**Kick-off: tabletop chamber vacuum sealer**

Butchers and restaurant kitchens want to pack meat and prepared food in film bags at the counter, one bag after another. We will build a tabletop chamber vacuum sealer for them, 2,000 a year.

**Work**
- Bags up to 380 mm wide, sealed from edge to edge. Contents up to 250 x 250 mm and 150 mm high.
- Empty chamber down to 10 mbar within 40 s.
- 200 cycles a day, 300 days a year, for five years.

**Handling**
- The operator sees the bag throughout the cycle, and can read the vacuum.
- The lid opens by itself to at least 45 degrees. Closing it takes no more than 40 N at the front edge. It can be held down for storage.
- The sealing bar lifts out without tools for cleaning.
- With the lid open, neither pump nor heater can run.

**Place**
- It stands on a counter 700 mm deep, its back to a wall, cord included, and takes up no more than 600 mm of the counter's length.
- No more than 500 mm high with the lid down.
- No more than 70 kg; two people lift it.
- Supply: 110 V, 60 Hz, from a NEMA 5-15 socket.
- It is wiped down wet every day, and meets meat juice, salt and fat.

**Making it**
We are a sheet-metal and welding shop. Our press brake cannot close a deep U, so a body of this size can't be folded in one piece.

---

**What the vacuum does to the machine**

At full vacuum the air presses on everything inside the gasket line, 448 x 464 mm: 0.208 m² x 101 kPa = 21 kN on the lid, and nearly as much on the chamber floor. Five years of work is 300,000 such loads. The same pressure is free power for clamping the bag.

The chamber holds about 25 litres (20 in the tub, 5 under the lid). Pumping from 1,000 to 10 mbar takes V/S x ln 100. At 8 m³/h that is 52 s, too slow; at 16 m³/h it is 26 s. We buy a 16 m³/h oil-sealed vane pump.

**Where the pump goes, and other main choices**

| Choice | Option | Result |
|---|---|---|
| Pump | Beside the chamber | its 140 mm motor cowl makes 506 mm wide into 646; limit 600 |
| | Behind it | 630 mm deep with the cord becomes 770; limit 700 |
| | **Below it** | 444 mm high |
| Lid | Flat 20 mm acrylic | sags 0.044pb⁴/(Et³) = 7.5 mm in every cycle |
| | **Domed 20 mm acrylic** | stiffer, and gives 60 mm of the height inside |
| Chamber floor | Plain sheet | needs 6 mm for 150 MPa; about 8 kg more, right at the 70 kg limit |
| | **3 mm with four ribs** | 69 mm from rib to rib, at most 107 mm from a rib's centre to the wall; there 0.5pb²/t² = 63 MPa in the sheet. An outer rib alone, on simple ends, would see about 200 MPa; how far floor and end plates relieve it, and the welds' fatigue, must be worked out before release |
| Bar lift | One central cylinder | bar ends bend back about 0.8 mm |
| | **Two, 300 mm apart** | about 0.3 mm, and the two rods are also the two electrical leads |

**A chamber sized by its bar**

A 420 mm bar leaves 20 mm at each side of the widest bag. With its end contacts it measures 433 mm, so the tub is 438 mm wide inside, 420 mm front to back and 110 mm deep. From floor to dome is 175 mm. At 150 mm above the floor the dome is still about 280 mm across inside. Two loose 12.7 mm filler plates raise flat products.

**Clamping the bag with the air's own pressure**

The bag's mouth must stay open while air leaves, so the bar waits 8 mm below a silicone counter pad in the lid. Each rod stands on a piston with a rolling diaphragm. During evacuation a valve joins the underside of both diaphragms to the chamber's vacuum. To seal, it lets in the atmosphere:

- Mean diaphragm diameter 74 mm: 4,300 mm² x 0.101 MPa = 434 N each.
- Less 58 N of return spring each, about 750 N. We count on 700 N.
- Over the pad's 420 x 8 mm face that is 0.21 MPa.

The return springs start at 36 N. They must exceed the 8 N with which the atmosphere pushes up each 10 mm rod seal while the chamber is empty.

Lid and warm bar bow apart by an estimated 1.2 mm, so the pad is hollow and follows them. The bar sits on tapered pegs and lifts off by hand. Current passes from each rod's shoulder into a bronze strap, which also keeps the hot ribbon taut.

**A lid that rises by itself**

The 6.6 kg lid has its centre about 263 mm from the pivot: 17 N·m shut. Two 550 N gas springs push on 22 mm cranks of the hinge arms. Shut, they are compressed 18 mm and give about 670 N each at a 21.3 mm lever: 29 N·m. Open, they give 20 N·m against 10. The surplus is 20 to 24 N at the front edge, 501 mm from the pivot.

Struts at the lid's sides, 200 mm from the pivot, would need some 170 mm of stroke and stand exposed beside the work. The short cranks let the springs sit in closed shafts, which drain the deck's slots out under the machine.

The arms turn on pins in 2.5 mm slots, so that the vacuum can draw the lid flat onto its gasket. For storage a wire bail swings over the front flange and holds the lid against the springs.

**Body, panel and current**

The body is folded as front and right side; the left side is butt-welded on, since the brake can't close the U. Pump oil is filled, read and drained through openings in the right wall. A leaning panel at the front carries switch, keys, vacuum gauge and a window for the display, which itself isn't in the model yet.

Both relay coils, for pump and ribbon, take their supply through the lid switch. The ribbon needs both relays.

**Pieces, materials and processes**

| Pieces | Material | Process, and what it asks |
|---|---|---|
| Housing, base, covers, posts | 304 stainless | laser or punch, brake, TIG; holes clear of bends |
| Chamber | 304, 3.04 mm | drawn twice with an anneal; 35 mm corners, holes pierced afterwards |
| Lid | acrylic | formed hot, routed, drilled, annealed; sloping walls |
| Lid gasket, pad, drip hoods | silicone | moulded or extruded |
| Diaphragms | NBR | compression-moulded in their folded shape |
| Hinge arms | 6061-T6 | milled, anodised; round inside corners |
| Pistons; lift rods | 6061-T6; brass | turned from bar |
| Lift cylinders, caps | PA6-GF30 | injection-moulded; draft, cap guide reamed |
| Seal bar | phenolic laminate | sawn, drilled in a jig |
| Contact straps | phosphor bronze | laser, brake, nickel plate |
| Bezel | ABS V0 | injection-moulded, 2.5 mm wall |

Bought: pump, gas springs, valves, transformer, relays, 24 V supply, gauge, switches, hose and fittings, ribbon, fasteners.

**Order of assembly**

1. Weld ribs, posts and spring shafts to the chamber, and the chamber into the housing.
2. Fit the lift cylinders under the floor, then the drip hoods and the manifold with its valves.
3. Fit the panel, its clamps and the tubes.
4. Build pump and electrical units on the base; bring it up from below. Connect the hose from the rear, and the wiring through the side hatch.
5. Put in bar and filler plates.
6. Pin the lid wide open, when the gas springs are fully out and carry no load.
7. Set the lid switch, close the covers, spring in the bail, fill with oil and test.

**Check against the brief**

| Target | Verdict |
|---|---|
| 380 mm bags, sealed edge to edge | bar 420 mm; even pressure to be tested |
| Contents 250 x 250 x 150 mm | met with the filler plates out: about 280 mm across at that height |
| 10 mbar in 40 s | 26 s at full pump speed; to be tested |
| 300,000 cycles | to be tested |
| Bag visible, vacuum readable | met: clear lid, gauge |
| Opens to 45° | met: 50° |
| Closing force 40 N | 20 to 24 N, perhaps 28 with spring friction; to be tested |
| Held down for storage | met: bail |
| Bar out without tools | met: lifts off two 13 mm pegs, nothing to undo |
| Nothing runs with lid open | not met if the lid switch or the pump relay's contact sticks shut: both coils pass through the lid switch, and the ribbon needs both relays. A second lid switch, with a relay of its own ahead of the pump relay, must cut off both pump and ribbon; their places and wiring are still to be worked out |
| 700 mm counter | met as modelled: 564 mm over switch and gland, about 630 with the cord's bend, 670 as the bail swings past; to be checked again with the hinge screws behind the gasket |
| 600 mm of length | met: 506 mm over the bail |
| 500 mm high | met: 444 mm shut, 450 under the bail |
| 70 kg | estimated at 58 to 62 kg; to be weighed |
| 110 V, NEMA 5-15 | 1,300 W / 110 V = 11.8 A of 15 A, before the motor's power factor; running and starting current to be tested |
| Wet wiping, salt, fat | stainless body, drained slots; but the gas springs in the wet shafts are painted and chromed steel, and must be changed for stainless ones; to be tested |
| 2,000 a year | not shown: drawn chamber, formed lid and moulded pieces, with their tools, are still to be quoted |

**Weak spots to cure**

- Two hinge screws on each side pierce the acrylic. The front hole's edge reaches an estimated 23 MPa per cycle, about three quarters of the fatigue limit. Steel plates spread the load and the lid is annealed, but crazing will start here if anywhere. A crack can burst the lid in front of the operator, so the screws must move behind the gasket, where the vacuum doesn't bend the acrylic. They must sit side by side, since in line they would take more than the 30 mm that the counter has left, and hold in plates sunk into the lid, which comes within 4 mm of the deck; whether the acrylic there bears the springs' 29 N·m is to be tested.
- The control board alone times the ribbon, which has no cut-out of its own. The transformer has a thermal fuse. If the board hangs or the ribbon's relay sticks, the ribbon heats on and can start a fire; a timer apart from the board must then open the second lid switch's relay. It has to read the voltage at the transformer, since a stuck relay ignores the board, and to stay tripped until the lid is opened, or the ribbon would come on again at once. That circuit is still to be worked out, and the longest safe heating time to be found by trial.

The model that follows has neither these changes nor the second lid switch yet, and each of them holds up its release.

design.py (build123d, millimetres) builds the pieces and their assembly, and ends with product, the parts list, where each made piece names the folder of its shop programs. Its other words: bodies: what moves as one, the first standing still; joins: how the copies of a body hold; joints: a tree, each at 0 in the pose drawn; after: joints that move first; holds_by: the pair that keeps a setting, or hand, or load; stops: copies that meet at the end of a range; loops: pins that close a linkage; followers: pushed along until they touch; springs: their two ends; cables: drawn only; order: each copy with the way it comes from, and how far; show: about six seconds of the product at work; along: threaded on before the wire is fixed; bends: pressed aside as the other moves; in_place: wound, tied or threaded where it sits; carries: the load of its use; yearly: how many are made in a year; spec: the ratings, loads, sizes and flows of such a product. Part 1 of 3:

FILE: design.py
"""Tabletop chamber vacuum sealer with a 420 mm seal bar. The control panel faces -x, the pump's oil fittings -y."""
from math import acos, asin, cos, degrees, radians, sin, sqrt, tan

from build123d import *


UP, DOWN = (Align.CENTER, Align.CENTER, Align.MIN), (Align.CENTER, Align.CENTER, Align.MAX)
CUT, SIDES = Mode.SUBTRACT, (-1, 1)
THREADS = {"M3": (3, 0.5, 2.5), "M4": (4, 0.7, 3.3), "M5": (5, 0.8, 4.2), "M6": (6, 1, 5), "M8": (8, 1.25, 6.8),  # major diameter, pitch, tap drill
           "M10x1": (10, 1, 9), "G1/8": (9.73, 0.907, 8.8), "G1/4": (13.16, 1.337, 11.8), "G1/2": (20.955, 1.814, 19)}

# Housing
DEPTH, WIDTH, HEIGHT = 525, 490, 340
SKIN, SKIN_R = 1.52, 2
BOTTOM = 15  # the feet's height
TOP = BOTTOM + HEIGHT
RETURN = 95  # rear flanges
SEAM_X = -200  # the brake can't close so deep a U: the left side is butt-welded on
WINDOW_W, WINDOW_H, WINDOW_Z = 274, 67, 109  # the bezel stands on its sill
FILL, FILL_D = (47, 120), 50  # the oil openings, as x and z
DRAIN, DRAIN_D = (43, 62), 48
SIGHT, SIGHT_D = (80, 76), 54
COVER_W, COVER_H, COVER_T, COVER_Z, COVER_HOLE = 332, 336, 1.21, BOTTOM + HEIGHT / 2, 5
COVER_SCREWS = [(s * 158, COVER_Z + k * 100) for s in SIDES for k in (-1, 0, 1)]
VENT_L, VENT_W, VENT_PITCH, VENT_COUNT = 50, 5, (62, 15), (4, 16)
GLAND_AT, BREAKER_AT, WALL_EARTH, COVER_EARTH = (222, 70), (230, 130), (176, 160), (135, 100)  # as y and z
HATCH_X, HATCH_Z, HATCH_L, HATCH_H, HATCH_LAP, HATCH_EARTH = -15, 151, 330, 170, 16, (-130, -40)  # for service, in the left side
HATCH = Plane((HATCH_X, WIDTH / 2, HATCH_Z), (-1, 0, 0), (0, 1, 0))
HATCH_SCREWS = [(k * (HATCH_L + HATCH_LAP) / 2, s * (HATCH_H + HATCH_LAP) / 2) for s in SIDES for k in (-1, 0, 1)]
CLINCH_HOLE, EARTH_D, UNIT_STUD, STANDOFF_D, STANDOFF_H = 5.4, 6, 4, 4.2, 10  # self-clinching fasteners

# Base
BASE_T, BASE_FLANGE, BASE_GAP = 2.28, 20, 0.5
BASE_TOP = BOTTOM + BASE_T
CORNER_X, CORNER_Y = DEPTH / 2 - SKIN, WIDTH / 2 - SKIN
CORNER_LEG, CORNER_TIP, CORNER_T = 90, 70, 3.42
CORNER_SCREW, FOOT_INSET, WEEP_INSET, WEEP_D = 18, 70, 45, 10
PUMP_X, PUMP_Z, MOUNT_H, MOUNT_THREAD = 165, 115, 20, 6
PUMP_FACE, OIL_BOX_END, INLET_Z = -231, -65, 176
MOUNTS = [(-12, -170), (243, -100), (80, 95), (243, 95)]
TRANSFORMER, SUPPLY = Pos(-120, 130, BASE_TOP), Pos(-130, -30, BASE_TOP)
RELAYS = [Pos(-10, y, BASE_TOP) for y in (20, 80)]
STRIP = Pos(90, 190, BOTTOM + STANDOFF_H)
BASE_EARTHS = [Vector(150, 160, BASE_TOP), Vector(120, 150, BASE_TOP)]  # the first is for the cord alone
TRANSFORMER_HOLES = [(s * 35, t * 40) for s in SIDES for t in SIDES]
RELAY_HOLES, SUPPLY_HOLES, STRIP_HOLES = [(s * 26, 0) for s in SIDES], [(s * 27.5, 0) for s in SIDES], [(0, s * 5) for s in SIDES]

# Chamber
DECK_T, DECK_INSET = 3.04, 1
DECK = TOP + DECK_T
TUB_X, TUB_L, TUB_W, TUB_H = -27, 420, 438, 110
TUB_CORNER, TUB_FLOOR_R, TUB_RIM_R = 35, 15, 9
FLOOR = DECK - TUB_H
UNDER = FLOOR - DECK_T
RIBS_X, RIB, RIB_L, RIB_WALL, BOX_R = (-130, -61, 8, 77), 25.4, TUB_W + 2 * DECK_T, 1.6, 2.8
RIB_END_H = 55  # plates that tie the ribs into the tub's walls
FILLER_L, FILLER_W, FILLER_T, FILLER_X, FINGER_D, FINGER_Y = 345, 400, 12.7, -9, 25, 160
PORT_Y, PORT_Z, PORT_D, PORT_SCREW = -100, 325, 20, 22
JOINT_L, JOINT_W, JOINT_T, JOINT_SET, SPACER_D, SPACER_HOLE = 70, 31, 3, 2.28, 12, 5.5  # flat gaskets of 40 Shore A, squeezed down to steel spacers
BLOCK, BLOCK_ENDS, GALLERY_X, SEAL_VALVE_Y = 38.1, (-35, 105), 22, 80  # the manifold, from its port
MANIFOLD = Pos(TUB_X + TUB_L / 2 + DECK_T + JOINT_SET, PORT_Y, PORT_Z)
HOSE_X = MANIFOLD.position.X + GALLERY_X

# Lid, dimensioned shut
LID_X, LID_L, LID_W, LID_T, LID_CORNER = -24.5, 471, 480, 20, 3
LID_Z = DECK + 5.5
SEAT_H, SEAT_PLAY = 19.5, 0.3  # the arms' seats, cut to height from the underside whatever the sheet's thickness
DOME_X, DOME_L, DOME_W, DOME_H, DOME_CORNER = -22, 350, 356, 60, 52
DOME_LEAN, DOME_CROWN, DOME_SHOULDER, DOME_FOOT = 33, 2200, 26, 12
GASKET_L, GASKET_W, GASKET_R, GASKET_LIP = 448, 464, 20, 7.5
GROOVE_W, GROOVE_H, GASKET_BODY, BARB = 6.35, 5, 3.8, 0.6
AJAR, OPEN = 1.3, 50  # the bail holds the front of the lid a little off the deck
SINK, FLOAT = 1.7, 2.5  # vacuum draws the shut lid down onto the gasket's body

# Hinges, about the pivot
PIVOT_X, PIVOT_H, ARM_Y = 241, 16, 197.5
PIVOT = Vector(PIVOT_X, 0, DECK + PIVOT_H)
ARM_W, ARM_T, ARM_R, NOSE_R = 25.4, 11.5, 12, 8
NOSE_X, TAPER_X, ARM_SCREW_X = -91, -77, -66
ARM_SEAT = LID_Z + SEAT_H - PIVOT.Z
PLATE_W, PLATE_T = 22, 3.04  # spreads the load of both screws under the lid
CRANK, CRANK_ANGLE, CRANK_R, FORK, PIN_D = 22, 12, 8, 10.6, 8
CRANK_PIN = Vector(-CRANK, 0).rotate(Axis.Z, CRANK_ANGLE)
POST_T, POST_R, POST_BACK, POST_L = 9.53, 8.5, 14, 80
ROOF, FORK_R, PIN_SLOT = POST_R + FLOAT, 4.8, PIN_D + 0.1
STRUT_L, STRUT_STROKE, STRUT_FOOT_X, EYE_PLAY = 135, 25, -26, 0.2  # the gas springs are fully out when the lid is open
CRANK_OPEN = CRANK_PIN.rotate(Axis.Z, -OPEN)
STRUT_FOOT_Z = CRANK_OPEN.Y - sqrt((STRUT_L - EYE_PLAY) ** 2 - (CRANK_OPEN.X - STRUT_FOOT_X) ** 2)
SLOT_X, SLOT_L, SLOT_W, SLOT_R = PIVOT_X - 21, 25, 19.5, 8
SOCKET_L, SOCKET_W, SOCKET_WALL, SOCKET_Z = 38.1, 22.225, 1.2, BASE_TOP + CORNER_T
SOCKET_X, SOCKET_H = PIVOT_X - SOCKET_L / 2, TOP - SOCKET_Z
TRIP_X, TRIP_Y, TRIP_L, TRIP_D, TRIP_FREE, TRIP_TRAVEL = 208, 135, 32, 5, 6.5, 4  # the lid switch, flush in the deck under the lid's rear edge

# Bail
BAIL_X, BAIL_Z, BAIL_D, BAIL_R, BAIL_REACH, BAIL_Y, BAIL_END = -249.5, 341, 4, 6, 60, 251, 18
SLEEVE_D, SLEEVE_BORE, SLEEVE_L, SLEEVE_Y = 7.938, 3.5, 26, 176
SLEEVE_SET = 0.2  # the gas springs press the lid so far into the sleeves

# Seal bar and counter pad
BAR_X, BAR_L, BAR_W, BAR_H, STROKE = -206, 420, 15.875, 38.1, 8
HOLDER_W, HOLDER_H, HOLDER_BACK = 22, 10, 3.5
BOND, BOND_RIBS, BOND_RIB_W = 1, (-9, 1.5), 2  # two ribs set the thickness of the holder's bed of silicone adhesive
PAD_W, PAD_ROOT, PAD_H, PAD_FACE = 15, 17.5, 12, 8
HOLLOW_W, HOLLOW_H, HOLLOW_R, PAD_BACK = 10, 5.5, 2, 2  # the pad's hollow, and the wall behind it
FOIL, LINER, RIBBON_W, TAG_L, TAG_W, TAG_T, END_SCREW_Z = 0.2, 0.5, 3.5, 15, 9, 0.8, 29
STRAP_T, STRAP_W, STRAP_R, STRAP_SCREW_Y, STRAP_NUT, STRAP_FREE = 1.21, 12.7, 2.5, 196, 4.2, 4
TAG_Y = BAR_L / 2 + STRAP_R + STRAP_T
BAR_Z = LID_Z - SINK - HOLDER_BACK - PAD_H - STROKE - 2 * FOIL - LINER - BAR_H

# Lift cylinders, from the underside of the chamber floor
LIFT_Y, BORE, CYL_WALL, CYL_PLATE, CYL_END, CYL_FLANGE, CYL_SCREW_R = 150, 80, 3, 4, -42, 107, 49
NECK_D, NECK_H, CYL_STOP, BOSS_D, GUIDE_END, SPIGOT_X = 19, 44, -18.5, 16, -58, 26
PISTON_Z, PISTON_T, PISTON_D, PISTON_R = -36.5, 8, 68, 2
WEB, FOLD_Z, BEAD_R, BEAD_D, BEAD_SET, HUB_D, HUB_T, HUB_SET = 1, -27, 43.5, 2, 1.55, 19, 2.5, 2  # the diaphragm
ROD_D, SEAT_D, TAIL_D, TAIL_END, STUD_L = 12.7, 10, 9.8, -69.5, 10
PEG_D, PEG_L, PEG_TIP, PEG_TAPER, PEG_HOLE = 8, 13, 4, 5, 8.6
ROD_RING, ROD_GROOVE, RELIEF = -54.5, (7.5, 2), (4.6, 2)
CLIP_D, CLIP_T, WASHER_T = 8, 1, 2  # the DIN 6799 clip and the washer under the diaphragm
ROD_TOP = BAR_Z - STRAP_T - UNDER
HOOD_D, HOOD_WALL, HOOD_TOP, HOOD_END = 24, 1.5, ROD_TOP - 1.5, NECK_H - STROKE - 2
SPRING_D, SPRING_WIRE, SPRING_FREE, SPRING_L = 24, 1.8, 35, -JOINT_SET - CYL_PLATE - PISTON_Z - PISTON_T

# Control panel, on its leaning face: x to the right, y up, z toward the operator
PANEL_LEAN, PANEL_WALL = 15, 2.5
FACE = Plane((-257, 0, 106), (0, -1, 0), (-cos(radians(PANEL_LEAN)), 0, sin(radians(PANEL_LEAN)))).location
FRONT = Plane(FACE.inverse() * Plane((-DEPTH / 2, 0, 110), (0, -1, 0), (-1, 0, 0)).location)
FRAME_W, FRAME_H, FRAME_T, FRAME_R = 299, 94, 5, 9
RECESS_W, RECESS_H, RECESS_Y = 266, 59, 1
OVERLAY_W, OVERLAY_H, OVERLAY_R, OVERLAY_T, FILM_T = 254, 50, 20, 0.5, 0.2
KEYS, KEY_D = [(s * 52.5, t * 12) for s in SIDES for t in SIDES], 16
DISPLAY_Y, FIELD_W, DISPLAY_H, LENS_W, LENS_H, LENS_T = 12.5, 61, 18, 26, 16, 1
LAMPS, LAMP_FIELD_H = [(-14, -5.5), (-14, -16.5)], 8
SWITCH_X, GAUGE_X, WELL_D, WELL_H = -106, 100, 43, 33
PLUNGER_D, PLUNGER_H = 3.5, 11  # the keys' switches end just under the film
BOARD_W, BOARD_H, BOARD_T, BOARD_Z = 138, 54, 1.6, OVERLAY_T - 0.1 - PLUNGER_H
BOARD_HOLES = [(s * 64, t * 21) for s in SIDES for t in SIDES]
PLUGS, PLUG_Y, PLUG_PITCH = [(-38, 4), (-1, 2), (12, 3), (30, 5)], -20, 2.5  # first pin and ways, no two alike: relays, supply, lid switch, valves
CLAMP_X, CLAMP_SCREW, CLAMP_Z, CLAMP_LEGS = 131, 26, -19, (-40, 40)
CLAMP_W, CLAMP_T, CLAMP_R, CLAMP_BITE = 11, 0.76, 3.2, 0.6


# Features that several pieces share

def turned(*profile):
    """The half section of a turned piece, from (radius, z) points."""
    with BuildSketch(Plane.XZ) as section:
        Polygon(*profile, align=None)
    return section.sketch


def rod(d, z0, z1, taper=0, mode=Mode.ADD):
    """A round boss or hole, d across at z0, that narrows by taper degrees toward z1."""
    r, far, length = d / 2, d / 2 - abs(z1 - z0) * tan(radians(taper)), abs(z1 - z0)
    plane = Plane((0, 0, z0), (1, 0, 0), (0, 0, z1 - z0))
    add(Solid.make_cone(r, far, length, plane) if taper else Solid.make_cylinder(r, length, plane), mode=mode)


def hexagon(flats, z0, z1):
    add(Solid.extrude(Face(Wire.make_polygon([Vector(flats / 3 ** 0.5, 0, z0).rotate(Axis.Z, 60 * k) for k in range(6)])), (0, 0, z1 - z0)))


def drilled(holes):
    """Holes as (at, along, drill size or thread, depth, depth of thread), each ending in the drill's point."""
    for at, along, size, depth, thread in holes:
        major, _, d = THREADS.get(size, (0, 0, size))
        with Locations(Plane(at, z_dir=along).location):
            rod(d, 0, depth, mode=CUT)
            add(Solid.make_cone(d / 2, 0, 0.3 * d, Plane.XY.offset(depth)), mode=CUT)
            if thread:
                rod(major, 0, thread, mode=CUT)


def tangent(a, ra, b, rb):
    """Ends of the tangent to two circles that lies to the right of the way from a to b."""
    normal = (b - a).normalized().rotate(Axis.Z, -degrees(acos((ra - rb) / (b - a).length)))
    return a + normal * ra, b + normal * rb


def folded(plane, points, t, radius, width):
    """A strip bent along the points of its inner side, which turn left, and extruded both ways from the plane."""
    with BuildPart() as strip:
        with BuildSketch(plane):
            with BuildLine():
                FilletPolyline(*points, radius=radius)
                offset(amount=t, side=Side.RIGHT)
            make_face()
        extrude(amount=width / 2, both=True)
    return strip.part


def swept(points, radius, d, bore=0):
    with BuildPart() as tube:
        with BuildLine() as line:
            FilletPolyline(*points, radius=radius)
        with BuildSketch(Plane(points[0], z_dir=Vector(points[1]) - Vector(points[0]))):
            Circle(d / 2)
            if bore:
                Circle(bore / 2, mode=CUT)
        sweep(path=line.wire())
    return tube.part


def make_ring(d, bore, height):
    with BuildPart() as ring:
        rod(d, 0, height)
        rod(bore, 0, height, mode=CUT)
    return ring.part


# Body

def shell():
    """The walls all round, with their openings."""
    with BuildPart() as walls:
        with BuildSketch(Plane.XY.offset(BOTTOM)):
            RectangleRounded(DEPTH, WIDTH, SKIN_R + SKIN)
            RectangleRounded(2 * CORNER_X, 2 * CORNER_Y, SKIN_R, mode=CUT)
            with Locations((DEPTH / 2, 0)):
                Rectangle(10, WIDTH - 2 * RETURN, mode=CUT)
        extrude(amount=HEIGHT)
        with BuildSketch(Plane.YZ):
            with Locations((0, WINDOW_Z)):
                RectangleRounded(WINDOW_W, WINDOW_H, 2)
        extrude(amount=-DEPTH, mode=CUT)
        with BuildSketch(Plane.XZ):
            for at, d in ((FILL, FILL_D), (DRAIN, DRAIN_D), (SIGHT, SIGHT_D)):
                with Locations(at):
                    Circle(d / 2)
            with Locations(DRAIN):
                Rectangle(DRAIN_D, DRAIN[1], align=DOWN[1:])
        extrude(amount=WIDTH, mode=CUT)
        with BuildSketch(Plane.XZ):
            with Locations((BAIL_X, BAIL_Z)):
                Circle(BAIL_D / 2 + 0.2)
        extrude(amount=WIDTH, both=True, mode=CUT)
        with BuildSketch(Plane.YZ):
            for places, d in ((COVER_SCREWS, CLINCH_HOLE), ([GLAND_AT], 20.3), ([BREAKER_AT], 12.3), ([WALL_EARTH], EARTH_D)):
                with Locations(*places):
                    Circle(d / 2)
        extrude(amount=DEPTH, mode=CUT)
        with BuildSketch(HATCH):
            RectangleRounded(HATCH_L, HATCH_H, 10)
            with Locations(*HATCH_SCREWS):
                Circle(CLINCH_HOLE / 2)
        extrude(amount=-SKIN, mode=CUT)
    return walls.part


def wall(mode):
    with BuildPart() as piece:
        add(shell())
        with Locations((SEAM_X, 0, 0)):
            Box(DEPTH, WIDTH, TOP + 1, align=Align.MIN, mode=mode)
    return piece.part


def make_housing():
    return wall(CUT)


def make_side_panel():
    return wall(Mode.INTERSECT)


COVER_HOLES = [([(y, z - COVER_Z) for y, z in places], d) for places, d in ((COVER_SCREWS, COVER_HOLE), ([COVER_EARTH], EARTH_D))]


def make_rear_cover():
    with BuildPart() as cover:
        with BuildSketch():
            Rectangle(COVER_W, COVER_H)
            with GridLocations(*VENT_PITCH, *VENT_COUNT):
                SlotOverall(VENT_L, VENT_W, mode=CUT)
            for places, d in COVER_HOLES:
                with Locations(*places):
                    Circle(d / 2, mode=CUT)
        extrude(amount=COVER_T)
    return cover.part


def make_side_cover():
    with BuildPart() as cover:
        with BuildSketch():
            RectangleRounded(HATCH_L + 2 * HATCH_LAP, HATCH_H + 2 * HATCH_LAP, 6)
            for places, d in ((HATCH_SCREWS, COVER_HOLE), ([HATCH_EARTH], EARTH_D)):
                with Locations(*places):
                    Circle(d / 2, mode=CUT)
        extrude(amount=COVER_T)
    return cover.part


CORNERS = [Pos(s * CORNER_X, t * CORNER_Y, BASE_TOP) * Rot(Z=turn) for s, t, turn in ((-1, -1, 0), (1, -1, 90), (1, 1, 180), (-1, 1, 270))]


def make_corner_plate():
    with BuildPart() as plate:
        with BuildSketch():
            Polygon((4, 0), (CORNER_LEG, 0), (CORNER_LEG, CORNER_TIP), (CORNER_TIP, CORNER_LEG), (0, CORNER_LEG), (0, 4), align=None)
            for inset, d in ((CORNER_SCREW, 6.6), (FOOT_INSET, 9), (WEEP_INSET, WEEP_D)):
                with Locations((inset, inset)):
                    Circle(d / 2, mode=CUT)
        extrude(amount=CORNER_T)
    return plate.part


def spots(place, holes):
    return [(place * Pos(*hole)).position for hole in holes]


UNIT_STUDS = spots(TRANSFORMER, TRANSFORMER_HOLES) + [p for relay in RELAYS for p in spots(relay, RELAY_HOLES)]
BASE_SCREWS, FEET, WEEPS = ([p for corner in CORNERS for p in spots(corner, [(inset, inset)])] for inset in (CORNER_SCREW, FOOT_INSET, WEEP_INSET))
MOUNT_SCREWS = [Vector(x, y, BASE_TOP) for x, y in MOUNTS]
BASE_HOLES = [(BASE_SCREWS + MOUNT_SCREWS, 6.6), (FEET, 9), (WEEPS[1:3], WEEP_D + 4), (spots(SUPPLY, SUPPLY_HOLES), 3.5),
              (UNIT_STUDS, UNIT_STUD), (BASE_EARTHS, EARTH_D), (spots(STRIP, STRIP_HOLES), STANDOFF_D)]


def make_base():
    x, y = CORNER_X - BASE_GAP - BASE_T, CORNER_Y - BASE_GAP - BASE_T
    with BuildPart() as base:
        with Locations((0, 0, BOTTOM)):
            Box(2 * (x - BASE_T), 2 * (y - BASE_T), BASE_T, align=UP)
        for turn, out, along in ((0, x, y), (90, y, x), (180, x, y), (270, y, x)):
            add(folded(Plane.XZ, [(out - 10, BASE_TOP), (out, BASE_TOP), (out, BOTTOM + BASE_FLANGE)], BASE_T, BASE_T, 2 * (along - CORNER_LEG)), rotation=(0, 0, turn))
        with BuildSketch():
            with Locations((DRAIN[0], -WIDTH / 2)):
                SlotOverall(DRAIN_D + 14, DRAIN_D, rotation=90)  # oil drains past the base
            for places, d in BASE_HOLES:
                with Locations(*[(p.X, p.Y) for p in places]):
                    Circle(d / 2)
            with Locations((PUMP_X, 40)):
                with GridLocations(1, VENT_PITCH[1], 1, 8):
                    SlotOverall(2 * VENT_L, VENT_W)  # cooling air for the motor
        extrude(amount=BOTTOM + BASE_FLANGE, mode=CUT)
    return base.part


# Chamber

def tub(grow):
    """The room that the drawing punch fills, grown by so much, with the deck's top at z = 0."""
    with BuildPart() as room:
        with BuildSketch(Plane.XY.offset(-grow)):
            with Locations((TUB_X, 0)):
                RectangleRounded(TUB_L + 2 * grow, TUB_W + 2 * grow, TUB_CORNER + grow)
        extrude(amount=-TUB_H)
        fillet(room.edges().group_by(Axis.Z)[0], TUB_FLOOR_R + grow)
        with Locations((0, 0, -grow)):
            Box(800, 800, 20, align=UP)
        fillet(room.faces().filter_by(Plane.XY).sort_by(Axis.Z)[1].inner_wires()[0].edges(), TUB_RIM_R - grow)
    return room.part


PORT_HOLES = [(0, PORT_D), (-PORT_SCREW, 5.5), (PORT_SCREW, 5.5)]
PIERCED = [*[((BAR_X, s * LIFT_Y + y, -TUB_H), (0, 0, 1), d) for s in SIDES for y, d in PORT_HOLES],
           *[((TUB_X + TUB_L / 2, PORT_Y + y, PORT_Z - DECK), (1, 0, 0), d) for y, d in PORT_HOLES]]
DECK_SLOTS = [(*slot, s * ARM_Y) for s in SIDES for slot in (  # length, width, radius and place: for the gas springs, and for the posts
    (SLOT_L, SLOT_W, SLOT_R, SLOT_X), (POST_BACK + 1, POST_T + 0.4, 1, PIVOT_X + POST_BACK / 2))]
TRIP_HOLES = [((TRIP_X, TRIP_Y, 0), (0, 0, -1), "M10x1", DECK_T + 4, DECK_T + 2)]
GASKET_HOLES = [(0, PORT_D), *[(s * PORT_SCREW, SPACER_D + 0.2) for s in SIDES]]

def make_chamber():
    with BuildPart() as chamber:
        with BuildSketch():
            RectangleRounded(DEPTH - 2 * DECK_INSET, WIDTH - 2 * DECK_INSET, SKIN_R + SKIN - DECK_INSET)
            for length, width, r, x, y in DECK_SLOTS:
                with Locations((x, y)):
                    RectangleRounded(length, width, r, mode=CUT)
        extrude(amount=-TUB_H - 2 * DECK_T)
        add(tub(DECK_T), mode=Mode.INTERSECT)
        add(tub(0), mode=CUT)
        for at, along, d in PIERCED:
            with Locations(Plane(at, z_dir=along).location):
                rod(d, -5, 5, mode=CUT)
        drilled(TRIP_HOLES)
    return chamber.part


def make_box_tube(w, h, thick, length):
    with BuildPart() as tube:
        with BuildSketch():
            RectangleRounded(w, h, BOX_R)
            offset(amount=-thick, mode=CUT)
        extrude(amount=length)
    return tube.part


def make_floor_rib():
    return make_box_tube(RIB, RIB, RIB_WALL, RIB_L)


def make_rib_end():
    with BuildPart() as plate:
        with BuildSketch():
            RectangleRounded(RIB, RIB_END_H, BOX_R, align=UP[1:])
            with Locations((0, RIB / 2)):
                Circle(2, mode=CUT)  # vents the rib
        extrude(amount=BASE_T)
    return plate.part

def make_filler_plate():
    with BuildPart() as plate:
        with BuildSketch():
            RectangleRounded(FILLER_L, FILLER_W, 25)
            with GridLocations(1, 2 * FINGER_Y, 1, 2):
                Circle(FINGER_D / 2, mode=CUT)
        extrude(amount=FILLER_T)
    return plate.part


def make_port_gasket():
    with BuildPart() as gasket:
        with BuildSketch():
            SlotOverall(JOINT_L, JOINT_W, rotation=90)
            for y, d in GASKET_HOLES:
                with Locations((0, y)):
                    Circle(d / 2, mode=CUT)
        extrude(amount=JOINT_T)
    return gasket.part


def make_port_spacer():
    return make_ring(SPACER_D, SPACER_HOLE, JOINT_SET)


MANIFOLD_HOLES = [((GALLERY_X, BLOCK_ENDS[1], 0), (0, -1, 0), "G1/2", 18, 14),  # ISO 228 ports, made up with thread sealant: the pump's hose,
                  ((GALLERY_X, 0, -BLOCK / 2), (0, 0, 1), "G1/4", 18, 10),  # the vent valve,
                  ((GALLERY_X, BLOCK_ENDS[0], 0), (0, 1, 0), "G1/8", 35, 9),  # the gauge
                  ((GALLERY_X, SEAL_VALVE_Y, -BLOCK / 2), (0, 0, 1), "G1/8", 18, 9),  # and the seal valve
                  ((GALLERY_X, BLOCK_ENDS[1], 0), (0, -1, 0), 15, BLOCK_ENDS[1] + 2, 0),
                  ((0, 0, 0), (1, 0, 0), 16, GALLERY_X, 0),
                  *[((0, s * PORT_SCREW, 0), (1, 0, 0), "M5", 12, 9) for s in SIDES]]


def make_manifold():
    with BuildPart() as block:
        with Locations((0, BLOCK_ENDS[0], 0)):
            Box(BLOCK, BLOCK_ENDS[1] - BLOCK_ENDS[0], BLOCK, align=(Align.MIN, Align.MIN, Align.CENTER))
        drilled(MANIFOLD_HOLES)
    return block.part


# Lid

def dome(inset):
    """All that lies under the lid's upper face, moved in by so much."""
    back = inset * (1 / cos(radians(DOME_LEAN)) - tan(radians(DOME_LEAN)))
    with BuildPart() as form:
        with BuildSketch(Plane.XY.offset(LID_T - inset)):
            with Locations((DOME_X, 0)):
                RectangleRounded(DOME_L - 2 * back, DOME_W - 2 * back, DOME_CORNER - back)
        extrude(amount=DOME_H + 1, taper=DOME_LEAN)
        with Locations(Pos(DOME_X, 0, LID_T + DOME_H - DOME_CROWN) * Rot(X=90)):
            Sphere(DOME_CROWN - inset, mode=Mode.INTERSECT)
        fillet(form.faces().filter_by(GeomType.SPHERE).edges(), DOME_SHOULDER - inset)
        with BuildSketch(Plane.XY.offset(LID_T - inset)):
            with Locations((LID_X, 0)):
                RectangleRounded(LID_L + 2 * inset, LID_W + 2 * inset, LID_CORNER)
        extrude(amount=-LID_T)
        fillet(form.faces().filter_by(Plane.XY).sort_by(Axis.Z)[-1].inner_wires()[0].edges(), DOME_FOOT + inset)
    return form.part


def gasket_line():
    with BuildSketch() as line:
        with Locations((TUB_X, 0)):
            RectangleRounded(GASKET_L, GASKET_W, GASKET_R)
    return line.wire()


ARM_SCREWS = [(NOSE_X, 6.6), (ARM_SCREW_X, 5.5)]
LID_HOLES = [((PIVOT_X + x, s * ARM_Y, 0), (0, 0, 1), d, LID_T + 5, 0) for s in SIDES for x, d in ARM_SCREWS]
NOSE = tangent(Vector(NOSE_X, 0), NOSE_R, Vector(TAPER_X, -ARM_W / 2), 0)


def arm_plan(play=0):
    with BuildSketch() as plan:
        Polygon((NOSE[0].X, 0), *NOSE, (ARM_R, -ARM_W / 2), (ARM_R, 0), align=None)
        mirror(about=Plane.XZ)
        with Locations((NOSE_X, 0)):
            Circle(NOSE_R)
        if play:
            offset(amount=play)
    return plan.sketch


def make_lid():
    with BuildPart() as lid:
        add(dome(0))
        add(dome(LID_T), mode=CUT)
        with BuildSketch():
            with Locations((TUB_X, 0)):
                RectangleRounded(GASKET_L + GROOVE_W, GASKET_W + GROOVE_W, GASKET_R + GROOVE_W / 2)
                RectangleRounded(GASKET_L - GROOVE_W, GASKET_W - GROOVE_W, GASKET_R - GROOVE_W / 2, mode=CUT)
        extrude(amount=GROOVE_H, mode=CUT)
        with BuildSketch(Plane.XY.offset(SEAT_H)):
            with Locations(*[(PIVOT_X, s * ARM_Y) for s in SIDES]):
                add(arm_plan(SEAT_PLAY))
        extrude(amount=LID_T - SEAT_H, mode=CUT)
        drilled(LID_HOLES)
    return lid.part


LIP_TIP = 0.8 - GASKET_LIP


def make_lid_gasket():
    """60 Shore A. A hand only has to bend the thin lip, which points outward; the body above it bears the vacuum."""
    stem = GROOVE_W / 2 - 0.8
    root = [(stem, 0), (stem, 2), (GROOVE_W / 2 + BARB, 2), (stem - 0.5, GROOVE_H)]
    lip = [(-3.2, -GASKET_BODY - 0.5), (4, -GASKET_LIP), (4.4, LIP_TIP), (-2, -GASKET_BODY)]
    with BuildPart() as gasket:
        with BuildSketch(Plane.YZ.offset(TUB_X).shift_origin((TUB_X, GASKET_W / 2, 0))):
            Polygon(*root, *[(-y, z) for y, z in root[::-1]], (-4, 0), (-4, 0.3 - GASKET_BODY), *lip, (4.5, -GASKET_BODY), (5, 0), align=None)
        sweep(path=gasket_line())
    return gasket.part


def make_hinge_plate():
    """Bedded in silicone under the lid; the screws' seals bear on it, not on the acrylic."""
    with BuildPart() as plate:
        with BuildSketch():
            with Locations(((NOSE_X + ARM_SCREW_X) / 2, 0)):
                SlotCenterToCenter(ARM_SCREW_X - NOSE_X, PLATE_W)
            for x, d in ARM_SCREWS:
                with Locations((x, 0)):
                    Circle(d / 2, mode=CUT)
        extrude(amount=PLATE_T)
    return plate.part


ARM_HOLES = [((NOSE_X, 0, ARM_SEAT), (0, 0, 1), 6.6, ARM_T + 1, 0), ((ARM_SCREW_X, 0, ARM_SEAT), (0, 0, 1), "M5", 9, 7.7)]
CHEEK = tangent(CRANK_PIN, CRANK_R, Vector(), ARM_R)
ARM_FRONT, ARM_TOP = CRANK_PIN.X - CRANK_R, ARM_SEAT + ARM_T


def arm_side():
    with BuildSketch() as side:
        Polygon((NOSE_X - NOSE_R, ARM_TOP), (NOSE_X - NOSE_R, ARM_SEAT), (ARM_FRONT, ARM_SEAT), (ARM_FRONT, CRANK_PIN.Y), *CHEEK, (ARM_R, 0), (ARM_R, ARM_TOP), align=None)
        fillet(side.vertices().group_by(Axis.Y)[-1].sort_by(Axis.X)[-1], 2)
        for at, r in ((Vector(), ARM_R), (CRANK_PIN, CRANK_R)):
            with Locations(at):
                Circle(r)
        with Locations(CRANK_PIN):
            Circle(PIN_D / 2, mode=CUT)
        with Locations((0, FLOAT / 2)):
            SlotCenterToCenter(FLOAT, PIN_SLOT, rotation=90, mode=CUT)  # the gas spring holds its lower end against the pin
    return side.sketch


def make_hinge_arm():
    with BuildPart() as arm:
        with BuildSketch(Plane.XZ):
            add(arm_side())
        extrude(amount=ARM_W / 2, both=True)
        extrude(arm_plan(), amount=30, both=True, mode=Mode.INTERSECT)
        with BuildSketch(Plane.XY.offset(ROOF)):
            RectangleRounded(2 * (FORK_R - ARM_FRONT), FORK, FORK_R)
        extrude(amount=-40, mode=CUT)  # the fork takes the post and the gas spring's eye
        drilled(ARM_HOLES)
    return arm.part


POST_HOLES = [((0, -POST_T / 2, 0), (0, 1, 0), PIN_D, POST_T + 3, 0)]


def make_hinge_post(holes=POST_HOLES):
    """Ties the pivot to the gas spring's socket. Its heel rests on the deck, and stops the roof of the arm's fork when the lid is open."""
    roof = lambda along, below=0: Vector(along, ROOF - below).rotate(Axis.Z, -OPEN)
    heel = roof(15)
    with BuildPart() as post:
        with BuildSketch(Plane.XZ):
            Polygon((-POST_R, 0), (0, -PIVOT_H), (0, -POST_L), (POST_BACK, -POST_L), (POST_BACK, -PIVOT_H), (heel.X, -PIVOT_H),
                    heel, roof(6), roof(0, FLOAT), align=None)
            Circle(POST_R)
        extrude(amount=POST_T / 2, both=True)
        drilled(holes)
    return post.part


SOCKET_HOLES = [((PIVOT_X + STRUT_FOOT_X - SOCKET_X, -SOCKET_W / 2, PIVOT.Z + STRUT_FOOT_Z - SOCKET_Z), (0, 1, 0), 8.1, SOCKET_W + 1, 0)]


def make_spring_socket():
    """A closed shaft round the gas spring, from the deck to the base: what runs into the deck's slot drains out under the machine."""
    with BuildPart() as socket:
        add(make_box_tube(SOCKET_L, SOCKET_W, SOCKET_WALL, SOCKET_H))
        drilled(SOCKET_HOLES)
    return socket.part


BAIL_PATH = [(0, BAIL_END - BAIL_Y, 0), (0, -BAIL_Y, 0), (0, -BAIL_Y, BAIL_REACH), (0, BAIL_Y, BAIL_REACH), (0, BAIL_Y, 0), (0, BAIL_Y - BAIL_END, 0)]


def make_bail():
    return swept(BAIL_PATH, BAIL_R, BAIL_D)


def make_bail_sleeve():
    return make_ring(SLEEVE_D, SLEEVE_BORE, SLEEVE_L)


# Sealing set

def dovetail(floor, play=0):
    return [(s * (w / 2 + play), z) for s, w, z in ((1, PAD_W, -HOLDER_H), (1, PAD_ROOT, floor), (-1, PAD_ROOT, floor), (-1, PAD_W, -HOLDER_H))]


HOLDER_RIBS = [(x + s * BOND_RIB_W / 2, z) for x in BOND_RIBS for s, z in ((-1, -BOND), (-1, 0), (1, 0), (1, -BOND))]
HOLDER_SECTION = [(-HOLDER_W / 2, -HOLDER_H), (-HOLDER_W / 2, -BOND), *HOLDER_RIBS, (HOLDER_W / 2, -BOND), (HOLDER_W / 2, -HOLDER_H), *dovetail(-HOLDER_BACK)]
PAD_SECTION = [(PAD_FACE / 2, -HOLDER_BACK - PAD_H), *dovetail(-HOLDER_BACK, 0.1), (-PAD_FACE / 2, -HOLDER_BACK - PAD_H)]


def make_pad_holder():
    with BuildPart() as holder:
        with BuildSketch(Plane.XZ):
            Polygon(*HOLDER_SECTION, align=None)
        extrude(amount=BAR_L / 2, both=True)
    return holder.part


def make_counter_pad():
    """60 Shore A. Hollow behind its narrow face, it follows the bow of lid and bar, and presses on the ribbon from end to end."""
    with BuildPart() as pad:
        with BuildSketch(Plane.XZ):
            Polygon(*PAD_SECTION, align=None)
            with Locations((0, -HOLDER_BACK - PAD_BACK)):
                RectangleRounded(HOLLOW_W, HOLLOW_H, HOLLOW_R, align=DOWN[1:], mode=CUT)
        extrude(amount=BAR_L / 2, both=True)
    return pad.part


BAR_HOLES = [((0, s * y, 0), (0, 0, 1), *hole) for s in SIDES for y, *hole in ((LIFT_Y, PEG_HOLE, PEG_L + 1, 0), (STRAP_SCREW_Y, "M4", 15, 12))]


def make_seal_bar():
    with BuildPart() as bar:
        Box(BAR_W, BAR_L, BAR_H, align=UP)
        drilled(BAR_HOLES)
    return bar.part


def make_contact_strap():
    """Leads the current from the lift rod's shoulder to the ribbon's tag. Its upright leg is a leaf spring that keeps the hot ribbon taut."""
    leaf = TAG_Y - STRAP_T
    with BuildPart() as strap:
        add(folded(Plane.YZ, [(LIFT_Y - 12, 0), (leaf, 0), (leaf, BAR_H)], STRAP_T, STRAP_R, STRAP_W))
        drilled([((0, LIFT_Y, 1), (0, 0, -1), PEG_HOLE + 0.4, 4, 0), ((0, STRAP_SCREW_Y, 1), (0, 0, -1), 4.5, 4, 0), ((0, leaf, END_SCREW_Z), (0, 1, 0), STRAP_NUT, 4, 0)])
    return strap.part


def make_insulating_strip():
    with BuildPart() as strip:
        Box(BAR_W, BAR_L, LINER, align=UP)
    return strip.part


def make_ribbon():
    """Straight from tag to tag."""
    top = BAR_H + LINER + FOIL
    with BuildPart() as ribbon:
        with Locations((0, 0, top)):
            Box(RIBBON_W, 2 * TAG_Y, FOIL, align=DOWN)
            with GridLocations(1, 2 * TAG_Y + TAG_T, 1, 2):
                Box(TAG_W, TAG_T, TAG_L, align=DOWN)
        with Locations(Pos(Z=END_SCREW_Z) * Rot(X=90)):
            Cylinder(1.6, 2 * (TAG_Y + TAG_T), mode=CUT)
    return ribbon.part


def make_cover_tape():
    with BuildPart() as tape:
        with BuildSketch(Plane.XZ.shift_origin((0, 0, BAR_H + LINER - 19))):
            Rectangle(BAR_W + 2 * FOIL, 19 + 2 * FOIL, align=UP[1:])
            Rectangle(BAR_W, 19 + FOIL, align=UP[1:], mode=CUT)
        extrude(amount=BAR_L / 2, both=True)
    return tape.part


CYL_SCREWS = [Vector(CYL_SCREW_R, 0).rotate(Axis.Z, 45 + 90 * k) for k in range(4)]


def make_cylinder():
    """Open to the chamber above the diaphragm, through two flutes beside the rod. Its neck stands higher than the filler plates."""
    top, roof = -JOINT_SET, -JOINT_SET - CYL_PLATE
    with BuildPart() as cylinder:
        rod(BORE + 0.3 + 2 * CYL_WALL, CYL_END, top, 0.5)
        rod(CYL_FLANGE, CYL_END, CYL_END + CYL_WALL, 1)
        fillet(cylinder.edges().group_by(Axis.Z)[-1], 4)
        fillet(cylinder.edges().filter_by(GeomType.CIRCLE).group_by(Axis.Z)[1].sort_by(SortBy.RADIUS)[0], 1)
        with Locations(*CYL_SCREWS):
            rod(8, CYL_END, CYL_END + 11, 1)
            rod(2.9, CYL_END, CYL_END + 11, mode=CUT)
        rod(BORE + 0.3, CYL_END, roof, 0.5, CUT)
        fillet(cylinder.edges().filter_by_position(Axis.Z, roof - 0.1, roof + 0.05).sort_by(SortBy.RADIUS)[0], 1.5)
        fillet(cylinder.edges().group_by(Axis.Z)[0].sort_by(SortBy.RADIUS)[-2], PISTON_R)  # the diaphragm lies round the mouth
        rod(NECK_D, top, NECK_H, 0.5)
        rod(NECK_D + 0.6, roof, CYL_STOP, 1)
        with Locations(*[(0, s * PORT_SCREW) for s in SIDES]):
            rod(9.5, roof, CYL_STOP + 1, 1)
            rod(3.6, top, CYL_STOP + 3.5, 0.5, CUT)
        with BuildSketch(Plane.XY.offset(CYL_STOP)):
            Circle(ROD_D / 2 + 0.7)
            Rectangle(3, ROD_D + 3.5)
        extrude(amount=NECK_H - CYL_STOP, taper=0.5, mode=CUT)
    return cylinder.part


BOSS_TOP, LEAD_IN = PISTON_Z - HUB_SET - WASHER_T - CLIP_T, 11.5
CAP_HOLES = [((0, 0, BOSS_TOP), (0, 0, -1), SEAT_D, 20, 0)]


def make_cylinder_cap(holes=CAP_HOLES):
    under = CYL_END - CYL_PLATE
    with BuildPart() as cap:
        rod(CYL_FLANGE, CYL_END, under, 1)
        rod(BOSS_D, CYL_END, BOSS_TOP, 1)
        rod(BOSS_D, under, GUIDE_END, 1)
        with Locations((SPIGOT_X, 0)):
            rod(4.6, under, GUIDE_END, 1)  # spigot for a tube of 4 mm bore
            rod(2.4, CYL_END, GUIDE_END, 0.5, CUT)
        fillet([edge for face in cap.faces().filter_by(Plane.XY).sort_by(SortBy.AREA)[-2:] for wire in face.inner_wires() for edge in wire.edges() if edge.radius > 2 and edge.center().Z < CYL_END - 1], 1)
        rod(9.4, GUIDE_END, BOSS_TOP, 0.5, CUT)
        for outer, inner, depth in ((BEAD_R + 1.35, BEAD_R - 1.35, BEAD_SET), (BEAD_R, BORE / 2 - 2, WEB + 0.1)):  # for the diaphragm's bead and its web
            with BuildSketch(Plane.XY.offset(CYL_END)):
                Circle(outer)
                Circle(inner, mode=CUT)
            extrude(amount=-depth, mode=CUT)
        with Locations(*CYL_SCREWS):
            rod(3.9, CYL_END, under, mode=CUT)
        if holes:
            drilled(holes)
            rod(LEAD_IN, BOSS_TOP, BOSS_TOP - 2, 45, CUT)  # for the rod's O-ring
    return cap.part


def make_piston():
    r = PISTON_D / 2
    with BuildPart() as piston:
        add(turned((SEAT_D / 2, 0), (r, 0), (r, PISTON_T - 0.5), (r - 0.5, PISTON_T), (SEAT_D / 2 + 0.5, PISTON_T), (SEAT_D / 2, PISTON_T - 0.5)))
        revolve()
        fillet(piston.edges().group_by(Axis.Z)[0].sort_by(SortBy.RADIUS)[-1], PISTON_R)
    return piston.part


FOLD_R, WEB_Z, RIM_Z = PISTON_R + WEB / 2 - 0.1, PISTON_Z - WEB / 2, CYL_END - BEAD_SET / 2
DIAPHRAGM_LINE = [(HUB_D / 2 - 1, WEB_Z), ((PISTON_D + WEB) / 2, WEB_Z), ((PISTON_D + WEB) / 2, FOLD_Z),
                  ((BORE - WEB) / 2, FOLD_Z), ((BORE - WEB) / 2, CYL_END - WEB / 2), (BEAD_R, CYL_END - WEB / 2)]


def make_diaphragm():
    """50 Shore A. Its fold rolls between piston and bore, so nothing slides; its hub grips the rod."""
    with BuildPart() as diaphragm:
        with BuildSketch(Plane.XZ):
            with BuildLine():
                FilletPolyline(*DIAPHRAGM_LINE, radius=FOLD_R)
                offset(amount=WEB / 2)
            make_face()
            with Locations((BEAD_R, RIM_Z)):
                Circle(BEAD_D / 2)
        revolve()
        rod(HUB_D, PISTON_Z, PISTON_Z - HUB_T)
        rod(TAIL_D - 0.4, PISTON_Z, PISTON_Z - HUB_T, mode=CUT)
    return diaphragm.part


def make_drip_hood():
    """Grips the rod and sheds what drips from the bar outside the cylinder's neck, at any stroke."""
    r, grip, under = HOOD_D / 2, ROD_D / 2 - 0.25, HOOD_TOP - 4
    with BuildPart() as hood:
        add(turned((grip, under), (r - HOOD_WALL - 0.3, under), (r - HOOD_WALL, HOOD_END), (r, HOOD_END), (r - 0.3, HOOD_TOP - 2.5), (grip + 1.5, HOOD_TOP), (grip, HOOD_TOP)))
        revolve()
    return hood.part


ROD_SHOULDER = PISTON_Z + PISTON_T
ROD_TAIL = [(2.2, TAIL_END - STUD_L), (3, TAIL_END - STUD_L + 0.8), (3, TAIL_END), (TAIL_D / 2 - 0.5, TAIL_END), (TAIL_D / 2, TAIL_END + 1.5),
            (TAIL_D / 2, ROD_SHOULDER), (ROD_D / 2, ROD_SHOULDER)]
ROD_PEG = [(PEG_TIP / 2, ROD_TOP + PEG_L), (PEG_D / 2, ROD_TOP + PEG_L - PEG_TAPER), (PEG_D / 2, ROD_TOP), (ROD_D / 2, ROD_TOP)]
ROD_GROOVES = [(*RELIEF, TAIL_END - RELIEF[1]), (CLIP_D, CLIP_T + 0.05, BOSS_TOP), (*ROD_GROOVE, ROD_RING - ROD_GROOVE[1] / 2)]


def make_lift_rod():
    with BuildPart() as lift:
        add(turned((0, ROD_TAIL[0][1]), *ROD_TAIL, *ROD_PEG[::-1], (0, ROD_PEG[0][1])))
        revolve()
        for d, width, z in ROD_GROOVES:
            add(Pos(Z=z) * make_ring(ROD_D, d, width), mode=CUT)
    return lift.part


def make_return_spring():
    return make_ring(SPRING_D, SPRING_D - 2 * SPRING_WIRE, SPRING_L)

# Control panel

def bezel_frame(inset):
    with BuildPart() as frame:
        with BuildSketch(FRONT):
            RectangleRounded(FRAME_W - 2.2 * inset, FRAME_H - 2.2 * inset, FRAME_R - inset)
        extrude(amount=FRAME_T - inset, taper=20)
        fillet(frame.faces().sort_by(Axis((0, 0, 0), FRONT.z_dir))[-1].edges(), 3.5 - inset)
    return frame.part


def bezel_recess(grow):
    """The leaning recess with the gauge's well, grown by so much."""
    with BuildPart() as recess:
        with BuildSketch(Plane.XY.offset(-grow)):
            with Locations((0, RECESS_Y)):
                RectangleRounded(RECESS_W + 2 * grow, RECESS_H + 2 * grow, 1.5 + grow)
        extrude(amount=30, taper=-1.5)
        with Locations((GAUGE_X, 0)):
            rod(WELL_D + 2 * grow, 0, -WELL_H - grow, 1.5)
        split(bisect_by=FRONT.offset(FRAME_T + 1 - grow), keep=Keep.BOTTOM)
    return recess.part


def bezel_openings():
    with BuildPart() as openings:
        add(bezel_recess(0))
        with BuildSketch():
            with Locations((0, DISPLAY_Y)):
                RectangleRounded(LENS_W + 0.3, LENS_H + 0.3, 5)
        extrude(amount=-LENS_T)
        with BuildSketch():
            with Locations((0, DISPLAY_Y)):
                RectangleRounded(LENS_W - 3, LENS_H - 3, 3.5)
            for places, d in ((KEYS, PLUNGER_D + 0.8), (LAMPS, 3.4), ([(SWITCH_X, 0)], 22.3)):  # a 22 mm panel switch
                with Locations(*places):
                    Circle(d / 2)
        extrude(amount=-PANEL_WALL)
        with Locations((GAUGE_X, 0)):
            rod(10.2, -WELL_H, -WELL_H - PANEL_WALL)
    return openings.part


CLAMP_HOLES = [(s * CLAMP_X, t * CLAMP_SCREW) for s in SIDES for t in SIDES]

def make_bezel():
    with BuildPart() as bezel:
        add(bezel_frame(0))
        add(bezel_frame(PANEL_WALL), mode=CUT)
        add(bezel_recess(PANEL_WALL))
        for places, z in ((BOARD_HOLES, BOARD_Z), (CLAMP_HOLES, CLAMP_Z)):
            with Locations(*places):
                rod(6, z, -PANEL_WALL, -0.75)  # screw bosses
                rod(2.4, z, -PANEL_WALL, 0.5, CUT)
        add(bezel_openings(), mode=CUT)
    return bezel.part


OVERLAY_FIELDS = [(DISPLAY_Y, DISPLAY_H), *[(y, LAMP_FIELD_H) for _, y in LAMPS]]
FILM_HOLES = [([(SWITCH_X, 0)], 22.5), ([(GAUGE_X, 0)], WELL_D + 0.5)]
OVERLAY_HOLES = [(KEYS, KEY_D), *FILM_HOLES]


def make_overlay():
    """The adhesive spacer under the membrane: it leaves the keys room to flex, and the windows clear."""
    with BuildPart() as overlay:
        with BuildSketch():
            RectangleRounded(OVERLAY_W, OVERLAY_H, OVERLAY_R)
            for y, height in OVERLAY_FIELDS:
                with Locations((0, y)):
                    SlotOverall(FIELD_W, height, mode=CUT)
            for places, d in OVERLAY_HOLES:
                with Locations(*places):
                    Circle(d / 2, mode=CUT)
        extrude(amount=OVERLAY_T)
    return overlay.part


def make_membrane():
    """One unbroken film over the keys, the lamps and the display."""
    with BuildPart() as film:
        with BuildSketch():
            RectangleRounded(OVERLAY_W, OVERLAY_H, OVERLAY_R)
            for places, d in FILM_HOLES:
                with Locations(*places):
                    Circle(d / 2, mode=CUT)
        extrude(amount=FILM_T)
    return film.part


def make_display_window():
    with BuildPart() as lens:
        with BuildSketch():
            RectangleRounded(LENS_W, LENS_H, 5)
        extrude(amount=LENS_T)
    return lens.part


def make_board():
    with BuildPart() as board:
        with BuildSketch():
            Rectangle(BOARD_W, BOARD_H)
            with Locations(*BOARD_HOLES):
                Circle(1.6, mode=CUT)
        extrude(amount=BOARD_T)
    return board.part


def make_bezel_clamp():
    """A leaf spring on the bezel, whose legs press on the inside of the housing; drawn unbent."""
    inside = FRONT.offset(CLAMP_BITE - SKIN)
    reach = lambda y: inside.origin.Z + (y - inside.origin.Y) * tan(radians(PANEL_LEAN))
    low, high = CLAMP_LEGS
    with BuildPart() as clamp:
        add(folded(Plane.YZ, [(low, reach(low - CLAMP_T)), (low, CLAMP_Z), (high, CLAMP_Z), (high, reach(high))], CLAMP_T, CLAMP_R, CLAMP_W))
        with Locations(*[(0, s * CLAMP_SCREW) for s in SIDES]):
            rod(3.4, CLAMP_Z, CLAMP_Z - CLAMP_T, mode=CUT)
    return clamp.part


# Bought parts: their outsides and mountings, without insides, teeth or clinching grooves

HEADS = {"ISO7380": {3: (5.7, 1.65), 4: (7.6, 2.2), 5: (9.5, 2.75), 6: (10.5, 3.3)}, "ISO7045": {3: (5.6, 2.4), 4: (8, 3.1)},
         "ISO4762": {6: (10, 6)}, "TAPPING": {2.9: (5.5, 2.4), 3.5: (6.6, 2.9), 4.2: (8, 3.5)}}


def make_screw(kind, d, length):
    across, high = HEADS[kind][d]
    with BuildPart() as screw:
        rod(across, 0, high)
        fillet(screw.edges().group_by(Axis.Z)[-1], high * {"ISO4762": 0.1, "ISO7380": 0.85}.get(kind, 0.55))
        rod(d, 0, -length)
        with BuildSketch(Plane.XY.offset(high)):
            RegularPolygon(0.36 * d, 6)
        extrude(amount=-high / 2, mode=CUT)
    return screw.part


def make_nut(d, flats, height):
    with BuildPart() as nut:
        hexagon(flats, 0, height)
        rod(d, 0, height, mode=CUT)
    return nut.part


def make_lock_nut(d, flats, body, height):
    with BuildPart() as nut:
        hexagon(flats, 0, body)
        rod(0.94 * flats, body, height, 14)
        rod(d, 0, height, mode=CUT)
    return nut.part


def make_clinch_nut(d, hole, across, height):
    with BuildPart() as nut:
        rod(across, 0, height)
        rod(hole, 0, -0.9)
        rod(d, -0.9, height, mode=CUT)
    return nut.part


def make_stud(d):
    with BuildPart() as stud:
        rod(d, 0, 10)
    return stud.part


def make_dome_nut():
    with BuildPart() as nut:
        rod(9.5, 0, 12)
        fillet(nut.edges().group_by(Axis.Z)[-1], 4.5)
        hexagon(10, 0, 4.8)
        rod(6, 0, 7.2, mode=CUT)
    return nut.part


def make_o_ring(bore, cord):
    with BuildPart() as ring:
        Torus((bore + cord) / 2, cord / 2)
    return ring.part


def make_clevis_pin(grip):
    with BuildPart() as pin:
        rod(12, 0, -2)
        rod(PIN_D - 0.05, 0, grip + 3)
        add(Pos(Z=grip + 0.3) * make_ring(9, 6, 0.75), mode=CUT)  # groove for a DIN 6799 clip
    return pin.part


def make_e_clip(groove, thick):
    with BuildPart() as clip:
        with BuildSketch():
            Circle(groove)
            Circle(groove / 2, mode=CUT)
            Rectangle(groove, 0.87 * groove, align=(Align.MIN, Align.CENTER), mode=CUT)
        extrude(amount=thick)
    return clip.part


STRUT_ROD = 8  # rod diameter
STRUT_TUBE = 18  # tube diameter
STRUT_BODY = 67  # tube length
STRUT_PIN = 8.1  # hole in the eye
STRUT_EYE = 16  # eye's outer diameter
STRUT_T = 10  # eye's thickness
STRUT_END = 20  # eye's middle to its shoulder


def strut_helper(x, way):
    with BuildPart() as eye:  # a flat eye at x, its neck pointing along way
        Cylinder(STRUT_EYE / 2, STRUT_T)
        with Locations((way * (STRUT_END - 3) / 2, 0, 0)):
            Box(STRUT_END - 3, 0.8 * STRUT_EYE, STRUT_T)
        with Locations(Location((way * (STRUT_END - 1.5), 0, 0), (0, 90, 0))):
            Cylinder(0.45 * STRUT_EYE, 3)  # the round shoulder
        Cylinder(STRUT_PIN / 2, STRUT_T, mode=Mode.SUBTRACT)
    return eye.part.moved(Location((x, 0, 0)))


def make_strut_tube():
    with BuildPart() as tube:
        with Locations(Location((STRUT_END, 0, 0), (0, 90, 0))):
            Cylinder(STRUT_TUBE / 2, STRUT_BODY, align=(Align.CENTER, Align.CENTER, Align.MIN))
        fillet(tube.faces().sort_by(Axis.X)[0].edges(), 0.2 * STRUT_TUBE)
        fillet(tube.faces().sort_by(Axis.X)[-1].edges(), 0.1 * STRUT_TUBE)
        with Locations(Location((STRUT_END + STRUT_BODY - 0.6 * STRUT_TUBE, 0, 0), (0, 90, 0))):
            Torus(STRUT_TUBE / 2 + 0.6, 1.2, mode=Mode.SUBTRACT)  # the groove rolled in to hold the rod's guide
        with Locations(Location((STRUT_END + STRUT_BODY, 0, 0), (0, 90, 0))):
            Cylinder(STRUT_ROD / 2 + 0.1, STRUT_BODY - 6, align=(Align.CENTER, Align.CENTER, Align.MAX), mode=Mode.SUBTRACT)
        add(strut_helper(0, 1))
    return tube.part


def make_strut_rod():
    with BuildPart() as rod:
        with Locations(Location((STRUT_L - STRUT_END, 0, 0), (0, 90, 0))):
            Cylinder(STRUT_ROD / 2, STRUT_L - 2 * STRUT_END - 8 - STRUT_STROKE, align=(Align.CENTER, Align.CENTER, Align.MAX))  # its inner end stops short of the tube's end when pushed in
        add(strut_helper(STRUT_L, -1))
    return rod.part


def make_foot():
    with BuildPart() as foot:
        rod(30, 0, -BOTTOM, 9)
        fillet(foot.edges().group_by(Axis.Z)[0], 1.8)
        rod(28, 0, -2, mode=CUT)
    return foot.part


def make_foot_stud():
    with BuildPart() as stud:
        rod(28, 0, -2)
        rod(8, 0, 20)
    return stud.part


def make_pump_mount():
    with BuildPart() as mount:
        rod(20, 0, MOUNT_H)
        rod(6, 0, MOUNT_THREAD, mode=CUT)
        rod(6, MOUNT_H, MOUNT_H - MOUNT_THREAD, mode=CUT)
    return mount.part


def tabs(places, high=8):
    """Push-on terminals, given by their tips."""
    with Locations(*places):
        Box(0.8, 6.3, high, align=DOWN)


MOTOR_TABS = [(75, y, 158) for y in (0, 15, 30)]
PUMP_FOOT, PUMP_FOOT_T = BASE_TOP + MOUNT_H, 6
PLUG_FLANGE, SIGHT_FLATS, FILL_BOSS = 37, 32, 6
OIL_PORTS = [Plane.XZ.location * Pos(*at, boss - PUMP_FACE) for at, boss in ((FILL, FILL_BOSS), (DRAIN, 0), (SIGHT, 0))]
EXHAUST = Pos(35, OIL_BOX_END, 140) * Rot(X=-90)
